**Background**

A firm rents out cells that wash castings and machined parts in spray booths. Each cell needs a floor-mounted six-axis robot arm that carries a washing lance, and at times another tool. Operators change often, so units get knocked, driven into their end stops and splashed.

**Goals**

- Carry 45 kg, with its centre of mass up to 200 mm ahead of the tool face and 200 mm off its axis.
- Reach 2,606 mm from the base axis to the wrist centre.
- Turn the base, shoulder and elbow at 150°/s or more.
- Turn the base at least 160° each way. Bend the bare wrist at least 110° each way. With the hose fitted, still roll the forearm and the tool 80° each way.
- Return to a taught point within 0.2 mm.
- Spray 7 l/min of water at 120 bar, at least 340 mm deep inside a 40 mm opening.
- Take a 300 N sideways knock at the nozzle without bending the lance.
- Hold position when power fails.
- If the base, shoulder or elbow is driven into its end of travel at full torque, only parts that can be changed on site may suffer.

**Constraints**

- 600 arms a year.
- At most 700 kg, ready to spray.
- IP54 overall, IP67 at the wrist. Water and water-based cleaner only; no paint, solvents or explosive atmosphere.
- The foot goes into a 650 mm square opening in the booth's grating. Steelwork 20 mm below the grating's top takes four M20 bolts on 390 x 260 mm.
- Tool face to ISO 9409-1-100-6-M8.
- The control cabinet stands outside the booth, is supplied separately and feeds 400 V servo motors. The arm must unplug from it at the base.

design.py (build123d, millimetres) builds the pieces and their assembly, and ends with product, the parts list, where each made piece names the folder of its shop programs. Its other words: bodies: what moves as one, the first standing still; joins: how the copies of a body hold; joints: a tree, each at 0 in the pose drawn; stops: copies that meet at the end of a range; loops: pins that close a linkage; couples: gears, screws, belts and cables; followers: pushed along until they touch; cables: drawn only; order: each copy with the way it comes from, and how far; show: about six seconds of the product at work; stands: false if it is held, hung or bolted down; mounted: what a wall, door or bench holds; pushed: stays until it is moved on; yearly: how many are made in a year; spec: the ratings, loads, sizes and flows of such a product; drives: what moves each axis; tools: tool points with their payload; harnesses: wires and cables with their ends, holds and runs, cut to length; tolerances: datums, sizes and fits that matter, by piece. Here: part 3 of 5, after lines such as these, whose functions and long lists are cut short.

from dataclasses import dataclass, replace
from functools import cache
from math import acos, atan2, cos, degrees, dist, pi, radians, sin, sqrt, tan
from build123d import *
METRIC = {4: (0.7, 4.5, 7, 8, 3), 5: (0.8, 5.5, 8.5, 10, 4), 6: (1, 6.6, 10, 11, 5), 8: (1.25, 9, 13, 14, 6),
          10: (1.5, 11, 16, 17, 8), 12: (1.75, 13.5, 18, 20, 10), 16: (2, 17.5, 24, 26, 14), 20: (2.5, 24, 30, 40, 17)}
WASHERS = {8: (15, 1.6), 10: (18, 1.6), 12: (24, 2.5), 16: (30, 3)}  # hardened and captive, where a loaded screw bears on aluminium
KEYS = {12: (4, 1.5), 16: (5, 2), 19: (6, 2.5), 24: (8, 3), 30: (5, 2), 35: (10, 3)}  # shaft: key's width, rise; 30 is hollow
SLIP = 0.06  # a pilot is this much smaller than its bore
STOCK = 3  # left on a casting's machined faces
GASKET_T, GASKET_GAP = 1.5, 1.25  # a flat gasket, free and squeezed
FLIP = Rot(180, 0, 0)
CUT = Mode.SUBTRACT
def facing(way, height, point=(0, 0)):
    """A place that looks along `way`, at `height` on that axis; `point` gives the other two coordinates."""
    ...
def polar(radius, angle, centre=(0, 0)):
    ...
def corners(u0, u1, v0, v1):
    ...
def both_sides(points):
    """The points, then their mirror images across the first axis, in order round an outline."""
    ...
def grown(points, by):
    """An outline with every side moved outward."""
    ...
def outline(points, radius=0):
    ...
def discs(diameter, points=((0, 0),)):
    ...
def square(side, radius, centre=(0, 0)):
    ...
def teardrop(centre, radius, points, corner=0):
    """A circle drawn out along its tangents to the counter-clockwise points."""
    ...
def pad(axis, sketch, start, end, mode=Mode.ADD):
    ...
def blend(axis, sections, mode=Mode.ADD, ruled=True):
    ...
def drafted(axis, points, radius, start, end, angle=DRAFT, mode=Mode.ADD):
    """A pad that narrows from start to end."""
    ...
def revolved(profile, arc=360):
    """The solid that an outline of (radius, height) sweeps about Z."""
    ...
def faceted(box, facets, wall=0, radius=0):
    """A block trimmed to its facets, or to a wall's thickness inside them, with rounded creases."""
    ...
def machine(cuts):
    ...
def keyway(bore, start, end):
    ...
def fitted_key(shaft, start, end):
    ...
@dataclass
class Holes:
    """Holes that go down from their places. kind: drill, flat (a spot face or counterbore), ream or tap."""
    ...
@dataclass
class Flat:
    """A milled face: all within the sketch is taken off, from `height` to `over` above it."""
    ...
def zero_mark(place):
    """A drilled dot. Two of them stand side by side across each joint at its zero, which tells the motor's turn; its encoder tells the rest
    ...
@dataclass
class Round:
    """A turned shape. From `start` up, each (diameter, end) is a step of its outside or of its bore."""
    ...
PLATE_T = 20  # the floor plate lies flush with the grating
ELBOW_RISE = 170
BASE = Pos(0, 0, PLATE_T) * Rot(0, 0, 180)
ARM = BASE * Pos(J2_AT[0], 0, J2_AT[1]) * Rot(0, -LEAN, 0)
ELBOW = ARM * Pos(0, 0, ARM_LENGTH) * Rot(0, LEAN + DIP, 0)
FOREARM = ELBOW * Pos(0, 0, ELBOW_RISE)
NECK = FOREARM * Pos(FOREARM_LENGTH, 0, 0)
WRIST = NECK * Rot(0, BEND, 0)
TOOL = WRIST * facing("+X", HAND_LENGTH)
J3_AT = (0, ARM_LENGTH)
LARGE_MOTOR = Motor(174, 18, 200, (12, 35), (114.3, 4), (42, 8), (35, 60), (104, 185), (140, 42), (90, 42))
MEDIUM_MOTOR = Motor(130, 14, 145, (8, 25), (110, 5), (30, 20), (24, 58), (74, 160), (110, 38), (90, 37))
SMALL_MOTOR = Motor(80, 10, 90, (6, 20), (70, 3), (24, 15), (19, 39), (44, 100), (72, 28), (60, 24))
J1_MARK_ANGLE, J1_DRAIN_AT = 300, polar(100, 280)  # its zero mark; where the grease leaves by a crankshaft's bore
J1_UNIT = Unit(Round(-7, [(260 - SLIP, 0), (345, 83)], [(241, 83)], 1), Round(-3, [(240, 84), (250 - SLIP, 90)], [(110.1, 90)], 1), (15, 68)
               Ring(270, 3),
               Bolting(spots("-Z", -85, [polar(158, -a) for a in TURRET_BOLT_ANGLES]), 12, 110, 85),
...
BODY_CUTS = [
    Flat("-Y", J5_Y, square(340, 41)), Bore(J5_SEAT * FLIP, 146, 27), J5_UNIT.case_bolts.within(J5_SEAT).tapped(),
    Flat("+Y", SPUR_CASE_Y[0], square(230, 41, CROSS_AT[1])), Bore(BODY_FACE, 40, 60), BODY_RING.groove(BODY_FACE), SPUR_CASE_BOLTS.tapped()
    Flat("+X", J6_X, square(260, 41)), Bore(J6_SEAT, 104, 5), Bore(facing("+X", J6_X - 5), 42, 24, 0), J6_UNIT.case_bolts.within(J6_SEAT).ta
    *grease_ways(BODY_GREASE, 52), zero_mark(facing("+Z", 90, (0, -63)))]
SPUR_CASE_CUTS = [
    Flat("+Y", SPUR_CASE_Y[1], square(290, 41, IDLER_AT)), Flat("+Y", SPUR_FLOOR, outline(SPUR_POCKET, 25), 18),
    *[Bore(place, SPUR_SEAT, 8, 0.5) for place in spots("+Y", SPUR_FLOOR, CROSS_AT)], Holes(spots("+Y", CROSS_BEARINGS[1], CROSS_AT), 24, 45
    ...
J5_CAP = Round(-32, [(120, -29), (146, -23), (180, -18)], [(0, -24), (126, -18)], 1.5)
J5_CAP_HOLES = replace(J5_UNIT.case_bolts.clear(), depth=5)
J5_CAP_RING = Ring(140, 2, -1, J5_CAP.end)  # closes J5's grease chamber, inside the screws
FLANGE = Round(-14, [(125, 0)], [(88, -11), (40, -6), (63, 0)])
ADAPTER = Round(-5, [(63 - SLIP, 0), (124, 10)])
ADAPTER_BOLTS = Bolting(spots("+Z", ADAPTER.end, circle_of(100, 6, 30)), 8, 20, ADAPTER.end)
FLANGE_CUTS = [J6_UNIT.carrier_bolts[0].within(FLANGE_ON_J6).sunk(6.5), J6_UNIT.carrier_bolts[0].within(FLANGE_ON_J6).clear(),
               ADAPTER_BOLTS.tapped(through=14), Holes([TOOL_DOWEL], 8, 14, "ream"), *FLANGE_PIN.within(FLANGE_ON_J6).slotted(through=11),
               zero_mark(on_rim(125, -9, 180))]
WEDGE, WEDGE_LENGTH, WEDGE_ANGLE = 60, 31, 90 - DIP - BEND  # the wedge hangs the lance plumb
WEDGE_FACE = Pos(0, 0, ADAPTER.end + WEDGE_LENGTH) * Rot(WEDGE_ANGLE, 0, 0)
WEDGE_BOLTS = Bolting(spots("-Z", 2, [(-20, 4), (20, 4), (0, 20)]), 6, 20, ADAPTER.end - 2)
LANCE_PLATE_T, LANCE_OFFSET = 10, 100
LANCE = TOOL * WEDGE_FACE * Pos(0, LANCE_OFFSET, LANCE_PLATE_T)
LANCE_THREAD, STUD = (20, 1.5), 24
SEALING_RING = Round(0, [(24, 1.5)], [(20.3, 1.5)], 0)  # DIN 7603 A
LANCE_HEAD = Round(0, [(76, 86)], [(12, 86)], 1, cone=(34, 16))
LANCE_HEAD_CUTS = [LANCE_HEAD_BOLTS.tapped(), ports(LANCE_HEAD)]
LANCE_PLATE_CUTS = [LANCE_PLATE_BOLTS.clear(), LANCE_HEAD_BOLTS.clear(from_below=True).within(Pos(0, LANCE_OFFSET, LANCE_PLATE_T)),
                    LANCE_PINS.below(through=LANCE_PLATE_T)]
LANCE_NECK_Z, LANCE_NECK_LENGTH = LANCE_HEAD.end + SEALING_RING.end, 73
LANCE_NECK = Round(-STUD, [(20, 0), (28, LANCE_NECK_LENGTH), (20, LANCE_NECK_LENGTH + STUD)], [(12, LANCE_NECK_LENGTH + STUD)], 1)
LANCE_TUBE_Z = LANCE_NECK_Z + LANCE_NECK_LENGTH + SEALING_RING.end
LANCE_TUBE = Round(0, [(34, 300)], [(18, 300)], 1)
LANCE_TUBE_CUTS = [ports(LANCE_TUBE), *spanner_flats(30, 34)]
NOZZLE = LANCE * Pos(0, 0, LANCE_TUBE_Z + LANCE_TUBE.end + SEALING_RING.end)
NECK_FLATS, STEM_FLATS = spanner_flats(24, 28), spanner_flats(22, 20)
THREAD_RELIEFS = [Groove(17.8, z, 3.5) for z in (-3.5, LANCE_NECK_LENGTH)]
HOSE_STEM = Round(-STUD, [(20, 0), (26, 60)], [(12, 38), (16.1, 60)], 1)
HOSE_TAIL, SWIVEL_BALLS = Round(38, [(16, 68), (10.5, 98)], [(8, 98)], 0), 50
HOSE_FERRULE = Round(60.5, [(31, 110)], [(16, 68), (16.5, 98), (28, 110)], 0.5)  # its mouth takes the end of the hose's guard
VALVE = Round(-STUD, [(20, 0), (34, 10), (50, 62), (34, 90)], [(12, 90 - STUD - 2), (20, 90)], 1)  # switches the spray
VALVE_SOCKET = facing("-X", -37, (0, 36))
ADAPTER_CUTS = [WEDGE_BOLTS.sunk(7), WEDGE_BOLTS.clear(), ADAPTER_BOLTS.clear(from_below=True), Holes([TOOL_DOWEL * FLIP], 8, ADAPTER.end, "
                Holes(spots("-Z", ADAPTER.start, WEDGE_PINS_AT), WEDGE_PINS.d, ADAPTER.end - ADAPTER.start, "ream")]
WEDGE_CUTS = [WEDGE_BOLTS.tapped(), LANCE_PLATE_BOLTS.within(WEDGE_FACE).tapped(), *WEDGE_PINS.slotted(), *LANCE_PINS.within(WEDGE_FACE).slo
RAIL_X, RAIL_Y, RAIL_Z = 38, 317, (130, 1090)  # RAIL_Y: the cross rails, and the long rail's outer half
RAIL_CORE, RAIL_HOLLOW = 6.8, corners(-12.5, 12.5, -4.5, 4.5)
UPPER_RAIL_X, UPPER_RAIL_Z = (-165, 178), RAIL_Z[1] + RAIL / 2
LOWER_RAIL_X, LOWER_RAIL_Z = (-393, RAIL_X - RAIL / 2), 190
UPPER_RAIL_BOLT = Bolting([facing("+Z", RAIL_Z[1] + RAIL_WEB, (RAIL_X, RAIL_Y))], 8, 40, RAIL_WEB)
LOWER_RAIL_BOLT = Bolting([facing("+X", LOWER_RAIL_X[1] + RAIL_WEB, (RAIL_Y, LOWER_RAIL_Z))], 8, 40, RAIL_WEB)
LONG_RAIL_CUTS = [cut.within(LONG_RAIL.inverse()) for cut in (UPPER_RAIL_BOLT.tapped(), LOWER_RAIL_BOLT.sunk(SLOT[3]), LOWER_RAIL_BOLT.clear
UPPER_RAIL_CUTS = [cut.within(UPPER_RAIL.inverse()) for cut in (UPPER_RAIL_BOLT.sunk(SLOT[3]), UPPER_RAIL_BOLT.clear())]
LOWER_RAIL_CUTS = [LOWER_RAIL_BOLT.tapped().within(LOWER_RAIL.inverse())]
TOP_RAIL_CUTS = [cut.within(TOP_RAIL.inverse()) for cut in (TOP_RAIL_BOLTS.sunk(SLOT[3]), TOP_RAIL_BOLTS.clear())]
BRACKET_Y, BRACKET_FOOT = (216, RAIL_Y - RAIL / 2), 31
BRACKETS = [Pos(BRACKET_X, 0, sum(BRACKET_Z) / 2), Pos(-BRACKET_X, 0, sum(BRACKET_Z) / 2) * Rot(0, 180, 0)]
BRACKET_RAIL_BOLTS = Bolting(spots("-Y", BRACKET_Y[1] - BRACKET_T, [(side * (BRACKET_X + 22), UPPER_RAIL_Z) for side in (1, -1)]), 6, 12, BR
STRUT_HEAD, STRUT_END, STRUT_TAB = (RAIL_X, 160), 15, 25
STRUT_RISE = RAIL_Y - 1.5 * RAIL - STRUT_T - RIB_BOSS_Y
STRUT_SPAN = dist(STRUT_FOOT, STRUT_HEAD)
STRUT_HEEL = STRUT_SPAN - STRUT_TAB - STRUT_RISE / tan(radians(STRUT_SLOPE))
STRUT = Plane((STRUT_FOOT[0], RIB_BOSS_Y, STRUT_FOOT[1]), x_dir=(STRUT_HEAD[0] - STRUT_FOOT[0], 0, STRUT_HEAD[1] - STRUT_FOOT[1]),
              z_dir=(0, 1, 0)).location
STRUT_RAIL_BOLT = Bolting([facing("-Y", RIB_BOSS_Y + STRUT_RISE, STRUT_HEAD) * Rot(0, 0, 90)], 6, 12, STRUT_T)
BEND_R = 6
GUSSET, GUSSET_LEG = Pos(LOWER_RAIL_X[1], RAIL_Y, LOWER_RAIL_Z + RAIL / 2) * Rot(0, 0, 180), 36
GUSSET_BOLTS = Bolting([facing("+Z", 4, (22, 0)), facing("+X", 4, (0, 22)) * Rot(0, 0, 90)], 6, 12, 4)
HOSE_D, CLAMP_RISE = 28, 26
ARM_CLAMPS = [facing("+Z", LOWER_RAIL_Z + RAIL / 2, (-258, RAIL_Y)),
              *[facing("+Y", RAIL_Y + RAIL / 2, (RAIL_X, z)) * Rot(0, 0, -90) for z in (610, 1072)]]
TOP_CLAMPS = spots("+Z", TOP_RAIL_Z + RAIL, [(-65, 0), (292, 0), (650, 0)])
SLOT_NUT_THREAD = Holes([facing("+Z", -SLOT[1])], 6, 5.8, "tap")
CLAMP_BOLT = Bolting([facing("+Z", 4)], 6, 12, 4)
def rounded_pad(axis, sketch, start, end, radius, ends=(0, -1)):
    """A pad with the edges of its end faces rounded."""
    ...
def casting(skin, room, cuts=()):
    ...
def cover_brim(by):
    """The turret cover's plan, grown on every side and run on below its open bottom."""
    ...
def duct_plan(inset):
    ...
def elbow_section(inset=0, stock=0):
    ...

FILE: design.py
@cache
def elbow_skin():
    with BuildPart() as housing:
        add(rounded_pad("Y", outline(ELBOW_SIDE, 14), ELBOW_Y[0] - STOCK, ELBOW_Y[1], 7, ends=(-1,)))
        pad("X", elbow_section(stock=STOCK), -220, CASE_X, Mode.INTERSECT)
        for plan in (CHEEK, CHEEK_RIB):
            pad("Y", outline(plan, 4), ELBOW_Y[1] - 4, CHEEK_Y)
        split(bisect_by=SEAM.offset(STOCK), keep=Keep.BOTTOM)
        pad(SEAM, outline([(u, v - STOCK * (v == ELBOW_Y[0])) for u, v in SEAM_PLAN], 8), -18, STOCK)  # lip for the top cover
        pad("X", outline([(y, z + ELBOW_RISE) for y, z in ELBOW_SECTION], 10), CASE_X - 30, CASE_X + STOCK)
        add(rounded_pad("Y", outline(ELBOW_CHIN, 10), ELBOW_Y[0] - STOCK, 40, 7, ends=(-1,)))
        pad("X", outline(CHIN_LID, 8), CHIN_X - 10, CHIN_X + STOCK)
        add(facing("+Y", 0) * Round(DRUM_Y, [(2 * DRUM_R, J3_Y + STOCK)], lead=2).solid())
    return housing.part


@cache
def elbow_room():
    with BuildPart() as room:
        pad("Y", outline([(min(x, CASE_X - 30), z) for x, z in grown(ELBOW_SIDE, -ELBOW_WALL)], 8), ELBOW_Y[0] + 18, ELBOW_Y[1] - ELBOW_WALL)
        split(bisect_by=SEAM.offset(-18), keep=Keep.BOTTOM)
        pad("Y", outline([(min(x, CHIN_X - 16), z) for x, z in grown(ELBOW_CHIN, -10)], 8), ELBOW_Y[0] + 18, 30)
        pad("X", outline(CHIN_MOUTH, 10), CHIN_X - 20, CHIN_X + STOCK + 1)
        pad(SEAM, outline(SEAM_MOUTH, 8), -20, STOCK + 1)
        pad("Y", outline(grown(SIDE_PLAN, -ELBOW_COVER_WALL), 8), ELBOW_Y[0] - 5, ELBOW_Y[0] + 20)
        for y, z in (J4_MOTOR_AT, J5_MOTOR_AT, J6_MOTOR_AT):
            pad("X", square(SMALL_MOTOR.square + 6, 20, (y, z + ELBOW_RISE)), 0, CASE_X + 5)
            pad("X", square(SMALL_MOTOR.square + 2 * FLANGE_ROOM, 12, (y, z + ELBOW_RISE)), CASE_X - 22, CASE_X + 5)
        pad("X", outline(corners(-25, 20, J5_MOTOR_AT[1] + ELBOW_RISE - 42, J6_MOTOR_AT[1] + ELBOW_RISE + 40)), 0, CASE_X + 5)
        pad("X", Pos(0, ELBOW_RISE) * outline(corners(J6_MOTOR_AT[0] - 42, J4_MOTOR_AT[0] + 42, J4_MOTOR_AT[1], J6_MOTOR_AT[1])), 0, CASE_X + 5)
        add(facing("+Y", 0) * Round(DRUM_Y, [(222, 70), (2 * DRUM_R, J3_Y)], lead=5).solid(), mode=CUT)
        blend("Y", [(J3_MOTOR_Y - STOCK, square(130, 18, J3_MOTOR_AT)), (16, square(130, 18, J3_MOTOR_AT)), (30, square(84, 36, J3_MOTOR_AT)),
                    (90, square(84, 36, J3_MOTOR_AT))], CUT)
        add([post * Round(-30, [(20, STOCK)]).solid() for post in (ELBOW_POST, J3_POST)], mode=CUT)
        add(facing("+Y", 0) * revolved([(0, 0), (34, 0), (34, 39), (97, 39), (97, 105), (0, 105)]))
        pad("Y", discs(66, [J3_MOTOR_AT]), -10, 70)
    return room.part


def make_elbow_housing():
    return casting(elbow_skin(), elbow_room(), ELBOW_CUTS)


@cache
def top_cover_skin():
    with BuildPart() as cover:
        add(faceted(TOP_BOX, TOP_FACETS, 0, 7))
        split(bisect_by=SEAM)
        drafted(SEAM, TOP_BRIM, 8, -STOCK, ELBOW_FLANGE, 2)
    return cover.part


def top_cover_room():
    return faceted(TOP_BOX, TOP_FACETS, ELBOW_COVER_WALL, 3)


def make_elbow_top_cover():
    return casting(top_cover_skin(), top_cover_room(), TOP_COVER_CUTS)


@cache
def side_cover_skin():
    with BuildPart() as cover:
        add(faceted((-300, 200, -300, ELBOW_Y[0], -200, 250), SIDE_FACETS, 0, 9))
        drafted("Y", grown(SIDE_PLAN, SIDE_BRIM), 12, ELBOW_Y[0] + STOCK, ELBOW_Y[0] - ELBOW_FLANGE, 2)
    return cover.part


def side_cover_room():
    return faceted((-300, 200, -300, ELBOW_Y[0] + STOCK + 1, -200, 250), SIDE_FACETS, ELBOW_COVER_WALL, 5)


def make_elbow_side_cover():
    return casting(side_cover_skin(), side_cover_room(), SIDE_COVER_CUTS)


@cache
def gear_case_skin():
    back = CASE_X - STOCK
    with BuildPart() as case:
        blend("X", [(back, outline(ELBOW_SECTION, 10)), (128, outline(grown(ELBOW_SECTION, -1), 10)), (162, outline(grown(ELBOW_SECTION, -22), 24))])
        blend("X", [(back, discs(176)), (128, discs(175))])
        add(facing("+X", 0) * revolved([(0, 126), (88, 126), (97, 150), (97, J4_X + STOCK), (0, J4_X + STOCK)]))
        blend("X", [(126, discs(80, [J4_MOTOR_AT])), (J4_X - 2, discs(64, [J4_MOTOR_AT]))])
        add([place * Round(-CASE_BOLTS.grip - STOCK, [(25, 40)], lead=3).solid() for place in CASE_BOLTS.places[5:]])
        drafted("X", corners(-19, 19, 60, TOP_RAIL_Z + STOCK), 4, back, J4_X - 4, 1)  # pad for the hose rail
        add(CASE_INLET * Round(-20, [(28, 4)], lead=2).solid())
        add(STOP_PIN_SEAT * Round(STOP_PIN.start - 10, [(STOP_PIN_BOSS, 0)], lead=3).solid())
    return case.part


def gear_case_room():
    with BuildPart() as room:
        add(facing("+X", 0) * revolved([(0, 125), (37, 125), (38, 148), (65, 148), (66, 190), (0, 190)]))
        pad("X", discs(48, [J4_MOTOR_AT, J5_MOTOR_AT, J6_MOTOR_AT]), 95, 141)
    return room.part


def make_gear_case():
    return casting(gear_case_skin(), gear_case_room(), CASE_CUTS)


def along_forearm(profile):
    return facing("+X", 0) * revolved([(0, profile[0][1]), *profile, (0, profile[-1][1])])


@cache
def forearm_skin():
    with BuildPart() as tube:
        add(along_forearm(TUBE_OUTSIDE))
        add(rounded_pad("X", outline(NECK_FLANGE, 8), TUBE_X[1] - NECK_BOLTS.grip - STOCK, TUBE_X[1] + STOCK, 2, ends=(0,)))
        for axis in "YZ":  # four ribs on the neck
            pad(axis, outline(both_sides([(1125, 53), (1012, 59)])), -7, 7)
        for x in TUBE_PADS:
            drafted("Z", corners(x - 14, x + 14, -36, 36), 10, 40, TUBE_PAD_Z + STOCK, 4)
    return tube.part


def forearm_room():
    return along_forearm(TUBE_INSIDE)


def make_forearm():
    return casting(forearm_skin(), forearm_room(), [*FOREARM_CUTS, TUBE_FLANGE_FACE, NECK_SCREW_FACE])


@cache
def neck_skin():
    with BuildPart() as neck:
        add(along_forearm([(NECK_R + 6, NECK_X + NECK_FLANGE_T - 1), (NECK_R, NECK_X + NECK_FLANGE_T + 7), (NECK_R, 0)]))
        pad("X", outline(NECK_FLANGE, 8), NECK_X - STOCK, NECK_X + NECK_FLANGE_T)
        pad("Z", outline(both_sides([(NECK_X + 10, 56), (NECK_X + 62, NECK_R - 2)])), -5, 5)  # a rib on each side
        pad("Z", outline([(38, -40), (68, -40), (38, -24)]), -4, 4)  # and one between the J5 screws
        add(facing("+Y", 0) * Round(NECK_Y[0] - STOCK, [(144, -38), (2 * BARREL_R, NECK_Y[1] + STOCK)], lead=3).solid())
    return neck.part


def neck_room():
    with BuildPart() as room:
        add(along_forearm([(27, NECK_X - 5), (27, -39), (30, -36), (30, 0)]))
        add(facing("+Y", 0) * revolved([(0, -60), (28, -60), (28, -20), (32, -17), (32, 24), (18, 32), (18, 75), (0, 75)]))
    return room.part


def make_wrist_neck():
    return casting(neck_skin(), neck_room(), NECK_CUTS)


@cache
def wrist_body_skin():
    half, front = J6_SQUARE / 2, J6_X + STOCK
    with BuildPart() as body:
        add(rounded_pad("Y", teardrop((0, 0), 90, [(front - 4, 3 - half), (front - 4, half - 3)], 5), J5_Y - STOCK, NECK_Y[0] - 2.5, 4, ends=(-1,)))
        pad("X", outline(corners(-72, SPUR_CASE_Y[0] + STOCK, -half, half), 12), BODY_WEB_X, front)
        x, y = BODY_WEB_X - BODY_FILLET, NECK_Y[0] - 2.5 + BODY_FILLET
        pad("Z", outline(corners(x, BODY_WEB_X + 2, y - BODY_FILLET - 6, y)) - discs(2 * BODY_FILLET - 0.4, [(x, y)]), 3 - half, half - 3)
        add(rounded_pad("Y", teardrop(CROSS_AT[1], 27, [(96, -56), (front - 5, -56), (front - 5, 56), (96, 56)], 5), -27, SPUR_CASE_Y[0] + STOCK, 4,
                        ends=(0,)))
        add([place * Round(-29, [(18, -10)], lead=3).solid()
             for place in J6_UNIT.case_bolts.within(J6_SEAT).tapped().places])  # behind the blind threads
    return body.part


def wrist_body_room():
    with BuildPart() as room:
        pad("Y", discs(140), J5_Y - 5, -50)
        pad("Y", discs(34, CROSS_AT[1:]), 11, SPUR_CASE_Y[0] + 5)
        pad("X", discs(36), 96, J6_X + 5)
    return room.part


def make_wrist_body():
    return casting(wrist_body_skin(), wrist_body_room(), BODY_CUTS)

@cache
def spur_case_skin():
    with BuildPart() as case:
        drafted("Y", SPUR_CASE_PLAN, 12, SPUR_CASE_Y[1] + STOCK, SPUR_CASE_Y[0])
        drafted("Y", both_sides([(130, 9), (108, 44), (72, 44), (58, 20)]), 8, SPUR_CASE_Y[0], SPUR_CASE_Y[0] - 2, 10)
        for at in CROSS_AT:
            blend("Y", [(SPUR_CASE_Y[0], discs(47, [at])), (CROSS_BEARINGS[0] - STOCK, discs(44, [at]))])
    return case.part


def make_wrist_gear_case():
    return casting(spur_case_skin(), None, SPUR_CASE_CUTS)


# ================================================================ gears, shafts and other turned pieces


def turned(shape, cuts=(), teeth=None, keyed=0):
    with BuildPart() as piece:
        add(shape.solid())
        if teeth:
            teeth.cut()
        if keyed:
            keyway(keyed, shape.start, shape.end)
        machine(cuts)
    return piece.part


def make_cable_pipe():
    return turned(PIPE, [PIPE_RING, PIPE_BOLTS.clear()])


def make_j1_gear():
    return turned(J1_GEAR, [CENTRE_GEAR_BOLTS.clear()], J1_TEETH)


def make_j3_gear():
    return turned(J3_GEAR, [CENTRE_GEAR_BOLTS.clear()], J3_TEETH)


def make_main_pinion():
    return turned(MAIN_PINION, teeth=PINION_TEETH, keyed=MEDIUM_MOTOR.shaft[0])


def make_end_washer():
    return turned(END_WASHER)


def make_j4_gear():
    return turned(J4_GEAR, J4_GEAR_CUTS, J4_TEETH)


def make_j4_pinion():
    return turned(J4_PINION, [SET_SCREW_THREAD], J4_PINION_TEETH, keyed=SMALL_MOTOR.shaft[0])


def make_wrist_pinion():
    return turned(WRIST_PINION, [SET_SCREW_THREAD], WRIST_PINION_TEETH, keyed=SMALL_MOTOR.shaft[0])


def make_j5_gear():
    return turned(J5_GEAR, teeth=J5_TEETH, keyed=OUTER_KEY[0])


def make_j6_gear():
    return turned(J6_GEAR, teeth=J6_TEETH, keyed=INNER_KEY[0])


def make_wrist_spur():
    return turned(WRIST_SPUR, teeth=SPUR_TEETH, keyed=CROSS_KEYS[1][0])


def make_idler():
    return turned(IDLER, teeth=SPUR_TEETH)


def key_seat(shaft, middle, length):
    width, rise = KEYS[shaft]
    with BuildSketch() as slot:
        with Locations((0, middle)):
            SlotOverall(length, width, rotation=90)
    return Flat("+X", shaft / 2 + rise - width, slot.sketch, width)


def shaft(shape, keys=(), spline=None, grooves=()):
    return turned(shape, [*grooves, *[key_seat(*key) for key in keys]], spline)


def make_outer_stub():
    return shaft(OUTER_STUB, [OUTER_KEY], OUTER_SPLINE, [OUTER_NECK])


def make_inner_stub():
    return shaft(INNER_STUB, [INNER_KEY], INNER_SPLINE, [*STUB_GROOVES, INNER_NECK])


def make_cross_shaft():
    return shaft(CROSS_SHAFT, CROSS_KEYS, grooves=[MITRE_GROOVE, SPUR_GROOVE])


def make_idler_pin():
    return shaft(IDLER_PIN, grooves=[SPUR_GROOVE])


def tube_length(start):
    return STUB_SPAN - 2 * start


def pin_hole(across, z):
    return Holes([facing("+X", across / 2, (0, z))], STEADY_PIN.outside[0][0], across)


def spline_socket(spline):
    """The outline of the broach: the spline's teeth at their full thickness, with room over their tips."""
    (root, wide), _, middle, (tip, narrow) = replace(spline, backlash=0).flank(spline.count)
    tooth = both_sides([(root, -wide), (middle[0], -middle[1]), (tip + spline.module / 5, -narrow)])
    return [polar(r, 360 * k / spline.count + half) for k in range(spline.count) for r, half in tooth]


def splined_sleeve(sleeve, spline):
    with BuildPart() as piece:
        add(sleeve.solid())
        pad("Z", outline(spline_socket(spline)), sleeve.start, sleeve.end, CUT)
    return piece.part


def make_j5_sleeve():
    return splined_sleeve(J5_SLEEVE, OUTER_SPLINE)


def make_j6_sleeve():
    return splined_sleeve(J6_SLEEVE, INNER_SPLINE)


def drive_tube(tube, start, cuts=()):
    with BuildPart() as piece:
        with BuildSketch():
            Circle(tube[0] / 2)
            Circle(tube[0] / 2 - tube[1], mode=CUT)
        extrude(amount=tube_length(start))
        machine(cuts)
    return piece.part


def make_j5_tube():
    return drive_tube(J5_TUBE, J5_TUBE_Z)


def make_j6_tube():
    return drive_tube(J6_TUBE, J6_TUBE_Z, [pin_hole(J6_TUBE[0], tube_length(J6_TUBE_Z) / 2)])


def make_bearing_spacer():
    return turned(SPACER, [SPACER_GROOVE])


def make_stop_pin():
    return turned(STOP_PIN, [STOP_PIN_GROOVE])


def make_cup_ring():
    return turned(CUP_RING)


def make_steady_bush():  # keeps the slim J6 tube from whirling
    return turned(STEADY, [pin_hole(STEADY.outside[0][0], STEADY.end / 2)])


def make_forearm_collar():
    return turned(COLLAR, COLLAR_CUTS)


def make_j5_cap():
    return turned(J5_CAP, [J5_CAP_RING, J5_CAP_HOLES])


def make_tool_flange():
    return turned(FLANGE, FLANGE_CUTS)


def make_tool_adapter():
    return turned(ADAPTER, ADAPTER_CUTS)


def make_lance_head():
    return turned(LANCE_HEAD, LANCE_HEAD_CUTS)


def make_lance_neck():
    return turned(LANCE_NECK, [*THREAD_RELIEFS, *NECK_FLATS])


def make_lance_tube():
    return turned(LANCE_TUBE, LANCE_TUBE_CUTS)


# ================================================================ sawn pieces


def make_tool_wedge():
    with BuildPart() as wedge:
        pad("Z", square(WEDGE, 3), ADAPTER.end, ADAPTER.end + 2 * WEDGE_LENGTH)
        split(bisect_by=Plane(WEDGE_FACE), keep=Keep.BOTTOM)
        machine(WEDGE_CUTS)
    return wedge.part


def make_stop_block():
    back, front, half, height = STOP_BLOCK
    with BuildPart() as block:
        pad("Z", outline(corners(back, front, -half, half)), BASE_TOP, BASE_TOP + height)
        machine(STOP_CUTS)
    return block.part


def make_supply_block():
    with BuildPart() as block:
        Box(*SUPPLY_BLOCK, align=(Align.CENTER, Align.CENTER, Align.MIN))
        machine(SUPPLY_CUTS)
    return block.part


def rail_cells(cells):
    return [(0, RAIL * (k - (cells - 1) / 2)) for k in range(cells)]


def rail_section(cells):
    """The outline of a slotted profile, one or two cells deep."""
    mouth, lip, width, depth = SLOT
    half_slot = [(0, -mouth / 2), (-lip, -mouth / 2), (-lip, -width / 2), (-depth / 2, -width / 2), (-depth, -mouth / 2)]
    points = []
    for side in range(4):
        along, across = (cells, 1) if side % 2 == 0 else (1, cells)
        end = RAIL * along / 2 - 1.5
        face = [(0, -end), *[(u, v + at) for _, at in rail_cells(along) for u, v in both_sides(half_slot)], (0, end)]
        points += [complex(u + RAIL * across / 2, v) * 1j ** side for u, v in face]
    return [(p.real, p.imag) for p in points]


def rail(span, cuts, cells=1):
    with BuildPart() as piece:
        pad("Z", outline(rail_section(cells)), 0, span[1] - span[0])
        pad("Z", discs(RAIL_CORE, rail_cells(cells)), 0, span[1] - span[0], CUT)
        if cells > 1:
            pad("Z", outline(RAIL_HOLLOW), 0, span[1] - span[0], CUT)
        machine(cuts)
    return piece.part


def make_long_rail():
    return rail(RAIL_Z, LONG_RAIL_CUTS, cells=2)


def make_upper_rail():
    return rail(UPPER_RAIL_X, UPPER_RAIL_CUTS)


def make_lower_rail():
    return rail(LOWER_RAIL_X, LOWER_RAIL_CUTS)


def make_top_rail():
    return rail(TOP_RAIL_X, TOP_RAIL_CUTS)


# ================================================================ pieces cut from sheet and plate


def plate(sketch, thickness, cuts=(), windows=()):
    with BuildPart() as piece:
        pad("Z", sketch, 0, thickness)
        for window in windows:
            pad("Z", window, 0, thickness, CUT)
        machine(cuts)
    return piece.part


def make_floor_plate():
    return plate(outline(PLATE_OUTLINE, 6), PLATE_T, PLATE_CUTS, [discs(22, PLATE_FIXINGS)])


def make_connector_panel():
    w, h = SOCKET_BODY
    holes = [PANEL_BOLTS, BATTERY_BOLTS.within(BATTERY), *[SOCKET_BOLTS.within(place) for place in SOCKETS]]
    windows = [discs(22, [(BATTERY.position.Y, PANEL_Z)]),
               *[Pos(p.position.Y, PANEL_Z) * outline(corners(-w / 2, w / 2, -h / 2, h / 2), 2) for p in SOCKETS]]
    return plate(outline(PANEL_OUTLINE, 6), PANEL_T, [*[bolts.clear().within(PANEL.inverse()) for bolts in holes], EARTH_THREAD], windows)


def gasket_place(face_y, side):
    """A gasket's place on a face that looks to the left (1) or the right (-1)."""
    return facing("-Y", face_y + (side * GASKET_GAP + GASKET_T) / 2)


WRIST_GASKET, DUCT_GASKET, SHOULDER_GASKET, HEAD_GASKET = (gasket_place(y, 1) for y in (SPUR_CASE_Y[1], DUCT_SEAM, SHOULDER_LID_Y, HEAD_Y[1]))
TURRET_GASKET, SIDE_GASKET = (gasket_place(y, -1) for y in (WALL_Y, ELBOW_Y[0]))
TOP_GASKET, CHIN_GASKET = (seat * Pos(0, 0, (GASKET_GAP - GASKET_T) / 2) for seat in (SEAM.location, facing("+X", CHIN_X)))
CHIN_LID_PLACE, SPLASH_PLACE = facing("+X", CHIN_X + GASKET_GAP), facing("-Y", SPLASH_Y)


def gasket(sketch, bolts, place, *windows):
    return plate(sketch, GASKET_T, [replace(bolts.clear(), depth=bolts.length).within(place.inverse())], windows)


def make_panel_gasket():
    return gasket(outline(PANEL_OUTLINE, 6), PANEL_BOLTS, GASKET, outline(PANEL_WINDOW, 8))


def make_wrist_gasket():
    return gasket(outline(SPUR_CASE_PLAN, 12), WRIST_LID_BOLTS, WRIST_GASKET, outline(SPUR_POCKET, 25))


def make_turret_gasket():
    return gasket(cover_brim(COVER_BRIM), TURRET_COVER_BOLTS, TURRET_GASKET, cover_brim(-COVER_WALL), outline(corners(-300, 400, 200, DECK_Z + 1)))


def make_duct_gasket():
    return gasket(duct_plan(0), DUCT_LID_BOLTS, DUCT_GASKET, duct_plan(14))


def make_shoulder_gasket():
    return gasket(outline(SHOULDER_LID, 10), SHOULDER_LID_BOLTS, SHOULDER_GASKET, outline(SHOULDER_MOUTH, 14))


def head_lid_plan():
    return teardrop(J3_AT, HEAD_R - 7, HEAD_LID_CHIN, 12)


def make_head_gasket():
    return gasket(head_lid_plan(), HEAD_LID_BOLTS, HEAD_GASKET, teardrop(J3_AT, HEAD_MOUTH_R, HEAD_MOUTH, 12))


def make_elbow_side_gasket():
    return gasket(outline(grown(SIDE_PLAN, SIDE_BRIM), 12), SIDE_COVER_BOLTS, SIDE_GASKET, outline(grown(SIDE_PLAN, -ELBOW_COVER_WALL), 8))


def make_elbow_top_gasket():
    return gasket(outline(TOP_BRIM, 8), TOP_COVER_BOLTS, TOP_GASKET, outline(SEAM_MOUTH, 8))


def make_chin_gasket():
    return gasket(outline(CHIN_LID, 8), CHIN_LID_BOLTS, CHIN_GASKET, outline(CHIN_MOUTH, 10))


def make_deck_strip():
    return plate(outline(DECK_STRIP, 2), DECK_STRIP_T)


def make_rating_plate():
    w, h, thickness = RATING_PLATE
    return plate(outline(corners(-w / 2, w / 2, -h / 2, h / 2), 3), thickness)


def lid_place(bolts):
    """A lid's outer face, looking into the link."""
    return facing("-Y", bolts.places[0].position.Y)


def lid(sketch, bolts, thickness=LID_T, place=None, windows=()):
    return plate(sketch, thickness, [bolts.clear().within((place or lid_place(bolts)).inverse())], windows)


def make_splash_strip():
    return lid(outline(SPLASH_STRIP, 6), SPLASH_BOLTS, SPLASH_T, SPLASH_PLACE)


def make_chin_lid():
    return lid(outline(CHIN_LID, 8), CHIN_LID_BOLTS, place=CHIN_LID_PLACE)


def make_shoulder_lid():
    return lid(outline(SHOULDER_LID, 10), SHOULDER_LID_BOLTS)


def make_head_lid():
    return lid(head_lid_plan(), HEAD_LID_BOLTS, windows=[discs(HEAD_PLUG.outside[1][0], [HEAD_PLUG_AT])])


def make_wrist_lid():
    return lid(outline(SPUR_CASE_PLAN, 12), WRIST_LID_BOLTS, WRIST_LID_T)


def make_lance_plate():
    return plate(teardrop((0, LANCE_OFFSET), 39, [(-30, -30), (30, -30)], 4), LANCE_PLATE_T, LANCE_PLATE_CUTS, [discs(28, [(0, LANCE_OFFSET)])])


def make_stop_lever():
    width, reach, thickness = LEVER
    return plate(outline(corners(-width / 2, width / 2, -14, reach), 9), thickness, [LEVER_EYE])


def bent(inner, outer, bends, thickness):
    """The side view of a bent strip from its two faces' corners; bends lists each inside and outside corner."""
    with BuildSketch() as side:
        Polygon(*inner, *reversed(outer), align=None)
        for pair in bends:
            for corner, radius in zip(pair, (BEND_R, BEND_R + thickness)):
                fillet(side.vertices().sort_by_distance(corner)[0], radius)
    return side.sketch


def make_rail_strut():
    knee, shift = STRUT_SPAN - STRUT_TAB, STRUT_T * tan(radians(STRUT_SLOPE / 2))
    under = [(-STRUT_END, 0), (STRUT_HEEL, 0), (knee, STRUT_RISE), (STRUT_SPAN + STRUT_END, STRUT_RISE)]
    over = [(x - shift * (k in (1, 2)), z + STRUT_T) for k, (x, z) in enumerate(under)]
    with BuildPart() as strut:
        pad("Y", bent(under, over, [(over[1], under[1]), (under[2], over[2])], STRUT_T), -STRUT_W / 2, STRUT_W / 2)
        machine([bolts.clear().within(STRUT.inverse()) for bolts in (STRUT_FOOT_BOLT, STRUT_RAIL_BOLT)])
    return strut.part


def make_rail_bracket():
    (heel, foot), half = BRACKET_Y, (BRACKET_Z[1] - BRACKET_Z[0]) / 2
    inside = [(BRACKET_T, heel), (BRACKET_T, foot - BRACKET_T), (BRACKET_FOOT, foot - BRACKET_T)]
    outside = [(0, heel), (0, foot), (BRACKET_FOOT, foot)]
    with BuildPart() as bracket:
        pad("Z", bent(inside, outside, [(inside[1], outside[1])], BRACKET_T), -half, half)
        machine([bolts.clear().within(place.inverse()) for bolts in (BRACKET_BOLTS, BRACKET_RAIL_BOLTS) for place in BRACKETS])
    return bracket.part


# ================================================================ bought units


def make_screw(size, length, washer):
    _, _, head, _, key = METRIC[size]
    across, lift = WASHERS[size] if washer else (head, 0)
    with BuildPart() as screw:
        add(Pos(0, 0, lift) * revolved([(0, -length), (size / 2 - 0.6, -length), (size / 2, 0.6 - length), (size / 2, 0), (head / 2, 0),
                                        (head / 2, 0.9 * size), (head / 2 - 0.09 * size, size), (0, size)]))
        if washer:
            pad("Z", discs(across), 0, lift)
        with BuildSketch(Plane.XY.offset(size + lift)):
            RegularPolygon(key / 2, 6, major_radius=False)
        extrude(amount=-0.55 * size, mode=CUT)
    return screw.part


def make_stator(motor):
    (bore, length), head = motor.stator, METRIC[motor.screw[0]][2]
    with BuildPart() as stator:
        pad("Z", Rot(0, 0, 45) * square(motor.circle + 2 * head - 8, 0), -motor.plate, 0)
        pad("Z", Rot(0, 0, 45) * square(motor.circle - head - 4, 0), -length, -motor.plate)
        pad("Z", square(motor.square, 0), -length, 0, Mode.INTERSECT)
        add(Round(-1, [(motor.pilot[0] - SLIP, motor.pilot[1])]).solid())
        add(Round(-length, [(motor.shaft[0] + 0.1, 15 - length), (bore + 1, -20), (motor.shoulder[0] + 0.1, motor.pilot[1])], lead=0).solid(),
            mode=CUT)
        machine([motor.bolts.clear(), motor.ring])
    return stator.part


def make_rotor(motor):
    (bore, length), (d, reach) = motor.stator, motor.shaft
    with BuildPart() as rotor:
        add(Round(motor.encoder[1] / 2 - motor.length, [(d, 15.1 - length), (bore, -20.1), motor.shoulder, motor.shaft]).solid())
        fitted_key(d, motor.shoulder[1] + 2, reach - 2)
        if motor is MEDIUM_MOTOR:
            machine([PINION_BOLT.tapped()])
    return rotor.part


def make_brake(motor):
    (d, length), back = motor.brake, -motor.stator[1]
    with BuildPart() as brake:
        add(Round(back - length, [(d, back)], [(motor.shaft[0] + 1, back)], 1).solid())
        if motor is not SMALL_MOTOR:
            add(motor.sockets[0] * Round(-18, [(40 if motor is LARGE_MOTOR else 26, 0)]).solid())
    return brake.part


def make_encoder(motor):
    d, length = motor.encoder
    with BuildPart() as encoder:
        add(Round(-motor.length, [(d, length - motor.length)], [(0, length / 2 - 2 - motor.length), (motor.shaft[0] + 4, length - motor.length)],
                  3).solid())
        if motor is SMALL_MOTOR:
            for place in motor.sockets:
                pad(Plane(place), outline(corners(-7, 7, -11, 11), 1), -5, 0)
        else:
            add(motor.sockets[1] * Round(-16, [(15, 0)]).solid())
    return encoder.part


def ridge(d, z, play=0):
    return revolved([(d / 2 - 1, z - 4 - play), (d / 2 + 3 + play, z), (d / 2 - 1, z + 4 + play)])


def roller_rows(unit, play=0):
    return [ridge(unit.carrier.outside[0][0], z, play) for z in unit.rows]


def input_row(unit, play=0):
    z = sum(unit.rows) / 2 + 4
    return ridge(next(d for d, end in unit.shaft.outside if end > z), z, play)


def make_case(unit):
    with BuildPart() as case:
        if unit is J6_UNIT:
            pad("Z", square(J6_SQUARE, 13), 0, unit.case_bolts.grip)
            pad("Z", discs(120), 0, unit.case_bolts.grip, CUT)
        add(unit.case.solid())
        add(roller_rows(unit, 0.05), mode=CUT)
        machine([unit.ring, unit.case_bolts.tapped() if unit is J1_UNIT else unit.case_bolts.clear()])
        if unit in (J2_UNIT, J3_UNIT, J4_UNIT):
            machine([unit.case_bolts.sunk(14)])
        if unit.mark:
            machine([zero_mark(unit.mark)])
    return case.part


def make_carrier(unit, pins=None):
    with BuildPart() as carrier:
        add(unit.carrier.solid())
        add(roller_rows(unit))
        machine(unit.carrier_rings)
        add(input_row(unit, 0.1), mode=CUT)
        if unit is J1_UNIT:
            machine([Holes([J1_SEAT.inverse() * facing("-Z", BASE_TOP, J1_DRAIN_AT)], 8, unit.carrier.end - unit.carrier.start)])
        for bolts in unit.carrier_bolts:
            machine([bolts.sunk(20), bolts.clear()] if unit is J1_UNIT else [bolts.tapped()])
        if pins:
            machine([pins.below()])
    return carrier.part


def input_threads(unit):
    return (J4_GEAR_BOLTS if unit is J4_UNIT else CENTRE_GEAR_BOLTS.within(facing("-Z", unit.shaft.start))).tapped()

def make_input(unit, key=None):
    with BuildPart() as piece:
        add([unit.shaft.solid(), input_row(unit)])
        if key:
            fitted_key(*key)
        elif unit is J2_UNIT:
            keyway(LARGE_MOTOR.shaft[0], unit.shaft.start, unit.shaft.inside[0][1])
        else:
            machine([input_threads(unit)])
    return piece.part


def make_mitre(mitre, bore):
    """A hardened stock mitre gear, bored and keyed. Its cones meet at the origin."""
    teeth, toe, front, back, hub, outside = mitre
    r = teeth.module * teeth.count / 2
    flank = teeth.flank(teeth.count * sqrt(2))
    rays = [(x / sqrt(2) / (2 * r - x / sqrt(2)), half * sqrt(2))
            for x, half in (flank[0], flank[2], flank[3])]  # slope and angle, seen from the apex
    tooth = [*[(slope, -half) for slope, half in rays], *reversed(rays)]
    with BuildPart() as gear:
        blend("Z", [(z, outline([polar(slope * z, 360 * k / teeth.count + half) for k in range(teeth.count) for slope, half in tooth]))
                    for z in (toe - 2, back + 1)])
        heel = 2 * r - outside / 2
        add(revolved([(bore / 2, front), (2 * toe - front, front), (toe + 1.4, toe - 1.4), (outside / 2, toe - 1.4), (outside / 2, heel),
                      (r - 3, r + 3), (hub / 2, r + 3), (hub / 2, back), (bore / 2, back)]), mode=Mode.INTERSECT)
        keyway(round(bore), toe - 2, back)
    return gear.part


def race(bore, outside):
    return bore + 0.32 * (outside - bore)


def make_inner_ring(bore, outside, width, balls=False, tight=0):
    with BuildPart() as ring:
        add(Round(0, [(race(bore, outside), width)], [(bore - tight, width)], 0).solid())
        if balls:
            add(ridge(race(bore, outside), width / 2))
    return ring.part


def make_outer_ring(bore, outside, width, balls=False):
    with BuildPart() as ring:
        add(Round(0, [(outside, width)], [(race(bore, outside) + 0.5, width)], 0.3).solid())
        if balls:
            add(ridge(race(bore, outside), width / 2, 0.05), mode=CUT)
    return ring.part


def make_thin_ring(inner):
    """A ring of the thin bearing 6808."""
    bore, outside, width = B6808
    small, large = (bore, bore + 5.95) if inner else (bore + 6, outside)
    return turned(Round(0, [(large, width)], [(small, width)], 0.3))


def make_bearing_spring():
    bore, outside, thickness, height = BEARING_SPRING
    rise = (height - thickness) / 2
    rims = [Edge.make_spline([(*polar(d / 2, a), rise * (1 + cos(radians(3 * a)))) for a in range(0, 360, 10)], periodic=True)
            for d in (bore, outside)]
    with BuildPart() as spring:
        extrude(Face.make_surface_from_curves(*rims), amount=thickness, dir=(0, 0, 1))
    return spring.part


def make_v_ring():
    return revolved(V_RING)


def make_hose_stem():
    with BuildPart() as stem:
        add(HOSE_STEM.solid())
        add(ridge(HOSE_TAIL.outside[0][0], SWIVEL_BALLS, 0.05), mode=CUT)
        machine(STEM_FLATS)
    return stem.part


def make_hose_tail():
    with BuildPart() as tail:
        add([HOSE_TAIL.solid(), ridge(HOSE_TAIL.outside[0][0], SWIVEL_BALLS), HOSE_FERRULE.solid()])
        add([revolved([(5, z), (5.8, z), (5, z + 5)]) for z in range(72, 92, 6)])  # barbs
    return tail.part


def make_process_valve():
    with BuildPart() as valve:
        add([VALVE.solid(), VALVE_SOCKET * Round(-16, [(15, 0)]).solid()])
    return valve.part


def make_lip_seal(bore, outside, width):
    r, h = bore / 2, (outside - bore) / 2
    cup = [(r + a * h, b * width) for a, b in ((0.93, 0), (1, 0.1), (1, 0.9), (0.93, 1), (0.72, 1), (0.72, 0.28))]
    lip = [(r + a * width, b * width) for a, b in ((0.3, 0.28), (0.4, 0.66), (0.3, 0.95), (0.23, 0.95), (0, 0.72), (0.2, 0.28), (0.22, 0))]
    return revolved(cup + lip)


def make_o_ring(ring):
    with BuildPart() as piece:
        Torus((ring.bore + ring.cord) / 2, ring.cord / 2)
    return piece.part


def make_key(shaft_d, length):
    with BuildPart() as key:
        with BuildSketch(Plane.YZ):
            SlotOverall(length, KEYS[shaft_d][0], rotation=90)
        extrude(amount=-KEYS[shaft_d][0])
    return key.part


def key_place(shaft_d, middle, _):
    return Pos(shaft_d / 2 + KEYS[shaft_d][1], 0, middle)


def make_circlip():
    with BuildPart() as clip:
        pad("Z", discs(15, [(-0.3, 0)]), 0, 1)
        pad("Z", discs(4, both_sides([(6.8, 2.8)])), 0, 1)
        pad("Z", discs(CLIP_GROOVE[0]), 0, 1, CUT)
        pad("Z", outline(corners(0, 10, -0.6, 0.6)), 0, 1, CUT)
    return clip.part


def make_eye_bolt():  # DIN 580 M16
    with BuildPart() as bolt:
        add(revolved([(0, -27), (6.8, -27), (8, -25.8), (8, 0), (17.5, 0), (17.5, 5.4), (4, 12), (0, 12)]))
        with Locations(Location((0, 0, 30.5), (90, 0, 0))):
            Torus(24, 6.3)
    return bolt.part


def hexagon_stud(flats, height, thread, length):
    with BuildPart() as stud:
        with BuildSketch():
            RegularPolygon(flats / 2, 6, major_radius=False)
        extrude(amount=height)
        add(Round(-length, [(thread, 1)]).solid())
    return stud.part


def make_grease_nipple():  # DIN 71412 A, M10 x 1
    with BuildPart() as nipple:
        add(hexagon_stud(11, 4, 10, 6))
        add(revolved([(0, 4), (3, 4), (2.2, 7), (3.25, 9), (2, 11), (0, 11)]))
    return nipple.part


def make_spray_nozzle():
    with BuildPart() as nozzle:
        add(hexagon_stud(27, 8, LANCE_THREAD[0], STUD))
        add(Round(-STUD, [(8, 5), (1, 8)], lead=0).solid(), mode=CUT)
    return nozzle.part


def make_earth_nut():  # ISO 4032 M5
    with BuildPart() as nut:
        with BuildSketch():
            RegularPolygon(4, 6, major_radius=False)
            Circle(EARTH_BOLT.size / 2, mode=CUT)
        extrude(amount=4.7)
    return nut.part


def make_buffer(d, height, thread, length):
    return turned(Round(-length, [(thread, 0), (d, height)], lead=1))


def make_socket():
    w, h = SOCKET_BODY
    with BuildPart() as socket:
        pad("Z", outline(corners(-21.5, 21.5, -56.5, 56.5), 4), 0, 10)
        pad("Z", outline(corners(-21, 21, -46.5, 46.5), 5), 10, 29)
        pad("Z", outline(corners(-18, 18, -43, 43), 3), 14, 29, CUT)
        pad("Z", outline(corners(0.5 - w / 2, w / 2 - 0.5, 0.5 - h / 2, h / 2 - 0.5), 2), -SOCKET_TAIL, 0)
        machine([SOCKET_BOLTS.tapped(through=10)])
    return socket.part


def make_battery_box():
    w, h, depth = BATTERY_BODY
    with BuildPart() as box:
        add(rounded_pad("Z", outline(corners(-w / 2, w / 2, -h / 2, h / 2), 6), 0, depth, 3, ends=(-1,)))
        pad("Z", discs(20), -BATTERY_TAIL, 0)
        machine([BATTERY_BOLTS.tapped()])
    return box.part


def make_slot_nut():
    with BuildPart() as nut:
        pad("X", outline([(6.5, -SLOT[1]), (-6.5, -SLOT[1]), (-6.5, -5.5), (-4, -8), (4, -8), (6.5, -5.5)]), -8, 8)
        machine([SLOT_NUT_THREAD])
    return nut.part


def make_hose_clamp():
    with BuildPart() as clamp:
        pad("X", teardrop((0, CLAMP_RISE), 21, [(-15, 0), (15, 0)]), -17, 17)
        pad("X", outline(corners(-26, 26, CLAMP_RISE - 6, CLAMP_RISE + 6), 3), -13, 13)  # hinge and latch
        pad("X", discs(HOSE_D + 0.5, [(0, CLAMP_RISE)]), -17, 17, CUT)
        machine([CLAMP_BOLT.sunk(45), CLAMP_BOLT.clear()])
    return clamp.part


def make_gusset():
    with BuildPart() as gusset:
        pad("Y", outline([(0, 0), (GUSSET_LEG, 0), (GUSSET_LEG, 5), (5, GUSSET_LEG), (0, GUSSET_LEG)]), -14, 14)
        pad("Y", outline(corners(4, 50, 4, 50)), -10, 10, CUT)
        machine([GUSSET_BOLTS.clear()])
    return gusset.part


# ================================================================ where the copies go

STUB_BEARING_PLACES = [stub * Pos(0, 0, z) for stub in STUBS for z in STUB_BEARINGS]
SHIM_PLACES = [*[STUBS[1] * Pos(0, 0, z) for z in SHIMS], STUBS[0] * Pos(0, 0, SPRING_SHIM_Z)]
NEST_BEARING_PLACES = [stub * Pos(0, 0, z) for stub in STUBS for z in NEST_BEARINGS]
SPUR_BEARING_PLACES = [*[cross * Pos(0, 0, z) for cross in CROSSES for z in CROSS_BEARINGS], IDLER_AXIS * Pos(0, 0, IDLER.inside[0][1])]
MEDIUM_PLACES, MEDIUM_ROTORS = [BASE * J1_MOTOR, ELBOW * J3_MOTOR], [BASE * J1_ROTOR, ELBOW * J3_ROTOR]
SMALL_PLACES = [FOREARM * place for place in WRIST_MOTORS]
SMALL_ROTORS = [FOREARM * place for place in (J4_ROTOR, J5_ROTOR, J6_ROTOR)]
WRIST_PINION_PLACES = [SMALL_ROTORS[1], SMALL_ROTORS[2] * Pos(0, 0, WRIST_PINION.start + WRIST_PINION.end) * FLIP]
SET_SCREW_PLACES = [*[place * SET_SCREW_AT for place in (*WRIST_PINION_PLACES, SMALL_ROTORS[0])], FOREARM * STOP_PIN_SCREW]
SEATS = {1: BASE * J1_SEAT, 2: BASE * J2_SEAT, 3: ELBOW * J3_SEAT, 4: FOREARM * J4_SEAT, 5: WRIST * J5_SEAT, 6: WRIST * J6_SEAT}
PIPE_PLACES = [BASE * J1_PIPE, ARM * J3_PIPE]
PIPE_SEAL_PLACES = [BASE * facing("-Z", 313), ELBOW * facing("+Y", 26)]
POST_PLACES = [BASE * BASE_POST, BASE * TURRET_POST, BASE * DUCT_POST, *[ARM * post for post in ARM_POSTS], ELBOW * ELBOW_POST, BASE * TUNNEL_POST]
NIPPLE_PLACES, PLUG_PLACES = zip(*[(frame * inlet, frame * outlet) for frame, (inlet, outlet) in (
    (BASE, (J1_INLET, J1_OUTLET)), (BASE, J2_GREASE), (ELBOW, J3_GREASE), (FOREARM, (CASE_INLET, CASE_OUTLET)), (NECK, WRIST_GREASE),
    (WRIST, BODY_GREASE), (WRIST, SPUR_GREASE))])
STEADY_PIN_PLACE = STUBS[0] * facing("+X", 0, (0, STUB_SPAN / 2))
CLAMP_PLACES = [*[ARM * place for place in ARM_CLAMPS], *[FOREARM * place for place in TOP_CLAMPS]]
NUT_PLACES = [*CLAMP_PLACES, *[place for bolts in (BRACKET_RAIL_BOLTS, STRUT_RAIL_BOLT, GUSSET_BOLTS.within(GUSSET))
                               for place in bolts.within(ARM).lowered(bolts.grip)]]
SMALL_KEY_PLACES = [*[stub * key_place(*INNER_KEY) for stub in STUBS], *[cross * key_place(*key) for cross in CROSSES for key in CROSS_KEYS]]
LARGE_KEY_PLACES = [stub * key_place(*OUTER_KEY) for stub in STUBS]
CLIP_PLACES = [*[stub * Pos(0, 0, OUTER_STUB.end) for stub in STUBS], *[axis * Pos(0, 0, WRIST_SPUR.end) for axis in (*CROSSES, IDLER_AXIS)],
               *[stub * FLIP for stub in STUBS], *[cross * Pos(0, 0, CROSS_BEARINGS[0]) * FLIP for cross in CROSSES]]
VALVE_PLACE = BASE * SUPPLY * SUPPLY_OUTLET * Pos(0, 0, SEALING_RING.end)
STEM_PLACES = [face * Pos(0, 0, SEALING_RING.end) for face in (VALVE_PLACE * Pos(0, 0, VALVE.end), LANCE * FLIP)]
SEALING_RING_PLACES = [shoulder * Pos(0, 0, -SEALING_RING.end)
                       for shoulder in (*STEM_PLACES, LANCE * Pos(0, 0, LANCE_NECK_Z), LANCE * Pos(0, 0, LANCE_TUBE_Z), NOZZLE, VALVE_PLACE)]

# the face that each O-ring seals: its body, its frame, the ring
SEALED = {
    "J1 pipe": ("base", PIPE_PLACES[0], PIPE_RING),
    "J1 carrier": ("base", SEATS[1], J1_UNIT.carrier_rings[0]),
    "J1 case": ("turret", SEATS[1], J1_UNIT.ring),
    "J1 motor": ("turret", MEDIUM_PLACES[0], MEDIUM_MOTOR.ring),
    "J2 case": ("turret", SEATS[2], J2_UNIT.ring),
    "J2 motor": ("turret", BASE * J2_MOTOR, LARGE_MOTOR.ring),
    "J3 pipe": ("lower arm", PIPE_PLACES[1], PIPE_RING),
    "J3 carrier": ("lower arm", SEATS[3], J3_UNIT.carrier_rings[0]),
    "J3 case": ("elbow", SEATS[3], J3_UNIT.ring),
    "J3 motor": ("elbow", MEDIUM_PLACES[1], MEDIUM_MOTOR.ring),
    **{f"J{n} motor": ("elbow", place, SMALL_MOTOR.ring) for n, place in enumerate(SMALL_PLACES, 4)},
    "J4 case": ("elbow", SEATS[4], J4_UNIT.ring),
    "J4 carrier": ("forearm", SEATS[4], J4_UNIT.carrier_rings[0]),
    "spacer": ("forearm", STUBS[1], SPACER_RING),
    "forearm": ("forearm", SEATS[4], COLLAR_RING),
    "neck": ("forearm", NECK * NECK_FACE, NECK_RING),
    "J5 carrier": ("forearm", SEATS[5], J5_UNIT.carrier_rings[0]),
    "J5 case": ("wrist", SEATS[5], J5_UNIT.ring),
    "J5 cap": ("wrist", SEATS[5], J5_CAP_RING),
    "J6 case": ("wrist", SEATS[6], J6_UNIT.ring),
    "wrist gear case": ("wrist", WRIST * BODY_FACE, BODY_RING),
}

# what the screws hold: their body, the frames that they stand in, the pattern
SCREWS = {
    "base": ("base", [BASE], ANCHORS),
    "J1 pipe": ("base", PIPE_PLACES[:1], PIPE_BOLTS),
    "J1 carrier": ("base", [SEATS[1]], J1_UNIT.carrier_bolts[0]),
    "stop block": ("base", [BASE], STOP_BOLTS),
    "panel": ("base", [BASE], PANEL_BOLTS),
    "sockets": ("base", [BASE * place for place in SOCKETS], SOCKET_BOLTS),
    "battery box": ("base", [BASE * BATTERY], BATTERY_BOLTS),
    "earth": ("base", [BASE], EARTH_BOLT),
    "supply block": ("base", [BASE * SUPPLY], SUPPLY_BOLTS),
    "J1 gear": ("J1 input", [J1_WHEEL], CENTRE_GEAR_BOLTS),
    "J1 pinion": ("J1 rotor", MEDIUM_ROTORS[:1], PINION_BOLT),
    "turret": ("turret", [SEATS[1]], J1_UNIT.case_bolts),
    "J1 motor": ("turret", MEDIUM_PLACES[:1], MEDIUM_MOTOR.bolts),
    "J2 case": ("turret", [SEATS[2]], J2_UNIT.case_bolts),
    "J2 motor": ("turret", [BASE * J2_MOTOR], LARGE_MOTOR.bolts),
    "turret cover": ("turret", [BASE * TO_RIGHT], TURRET_COVER_BOLTS),
    "splash strip": ("turret", [BASE], SPLASH_BOLTS),
    "turret wall": ("turret", [BASE], TURRET_WALL_BOLTS),
    "duct": ("turret", [BASE], DUCT_BOLTS),
    "duct lid": ("turret", [BASE * TO_LEFT], DUCT_LID_BOLTS),
    "hub outer": ("lower arm", [ARM * J2_HUB], J2_UNIT.carrier_bolts[0]),
    "hub inner": ("lower arm", [ARM * J2_HUB], J2_UNIT.carrier_bolts[1]),
    "J3 pipe": ("lower arm", PIPE_PLACES[1:], PIPE_BOLTS),
    "J3 carrier": ("lower arm", [ARM * J3_HEAD], J3_UNIT.carrier_bolts[0]),
    "shoulder lid": ("lower arm", [ARM], SHOULDER_LID_BOLTS),
    "head lid": ("lower arm", [ARM], HEAD_LID_BOLTS),
    "brackets": ("lower arm", [ARM], BRACKET_BOLTS),
    "bracket feet": ("lower arm", [ARM], BRACKET_RAIL_BOLTS),
    "strut foot": ("lower arm", [ARM], STRUT_FOOT_BOLT),
    "strut head": ("lower arm", [ARM], STRUT_RAIL_BOLT),
    "upper rail": ("lower arm", [ARM], UPPER_RAIL_BOLT),
    "lower rail": ("lower arm", [ARM], LOWER_RAIL_BOLT),
    "gusset": ("lower arm", [ARM * GUSSET], GUSSET_BOLTS),
    "arm clamps": ("lower arm", CLAMP_PLACES[:3], CLAMP_BOLT),
    "J3 gear": ("J3 input", [J3_WHEEL], CENTRE_GEAR_BOLTS),
    "J3 pinion": ("J3 rotor", MEDIUM_ROTORS[1:], PINION_BOLT),
    "J3 case": ("elbow", [SEATS[3]], J3_UNIT.case_bolts),
    "J3 motor": ("elbow", MEDIUM_PLACES[1:], MEDIUM_MOTOR.bolts),
    "wrist motors": ("elbow", SMALL_PLACES, SMALL_MOTOR.bolts),
    "gear case": ("elbow", [FOREARM], CASE_BOLTS),
    "J4 case": ("elbow", [SEATS[4]], J4_UNIT.case_bolts),
    "top cover": ("elbow", [ELBOW * TOP_COVER], TOP_COVER_BOLTS),
    "side cover": ("elbow", [ELBOW * TO_RIGHT], SIDE_COVER_BOLTS),
    "chin lid": ("elbow", [ELBOW], CHIN_LID_BOLTS),
    "top rail": ("elbow", [FOREARM], TOP_RAIL_BOLTS),
    "top clamps": ("elbow", CLAMP_PLACES[3:], CLAMP_BOLT),
    "J4 gear": ("J4 input", [SEATS[4]], J4_GEAR_BOLTS),
    "collar": ("forearm", [SEATS[4]], J4_UNIT.carrier_bolts[0]),
    "forearm": ("forearm", [SEATS[4]], TUBE_BOLTS),
    "neck": ("forearm", [NECK], NECK_BOLTS),
    "J5 carrier": ("forearm", [NECK * J5_SEAT], J5_UNIT.carrier_bolts[0]),
    "J5 case": ("wrist", [SEATS[5]], J5_UNIT.case_bolts),
    "J6 case": ("wrist", [SEATS[6]], J6_UNIT.case_bolts),
    "wrist gear case": ("wrist", [WRIST], SPUR_CASE_BOLTS),
    "wrist lid": ("wrist", [WRIST], WRIST_LID_BOLTS),
    "flange": ("flange", [SEATS[6]], J6_UNIT.carrier_bolts[0]),
    "adapter": ("flange", [TOOL], ADAPTER_BOLTS),
    "wedge": ("flange", [TOOL], WEDGE_BOLTS),
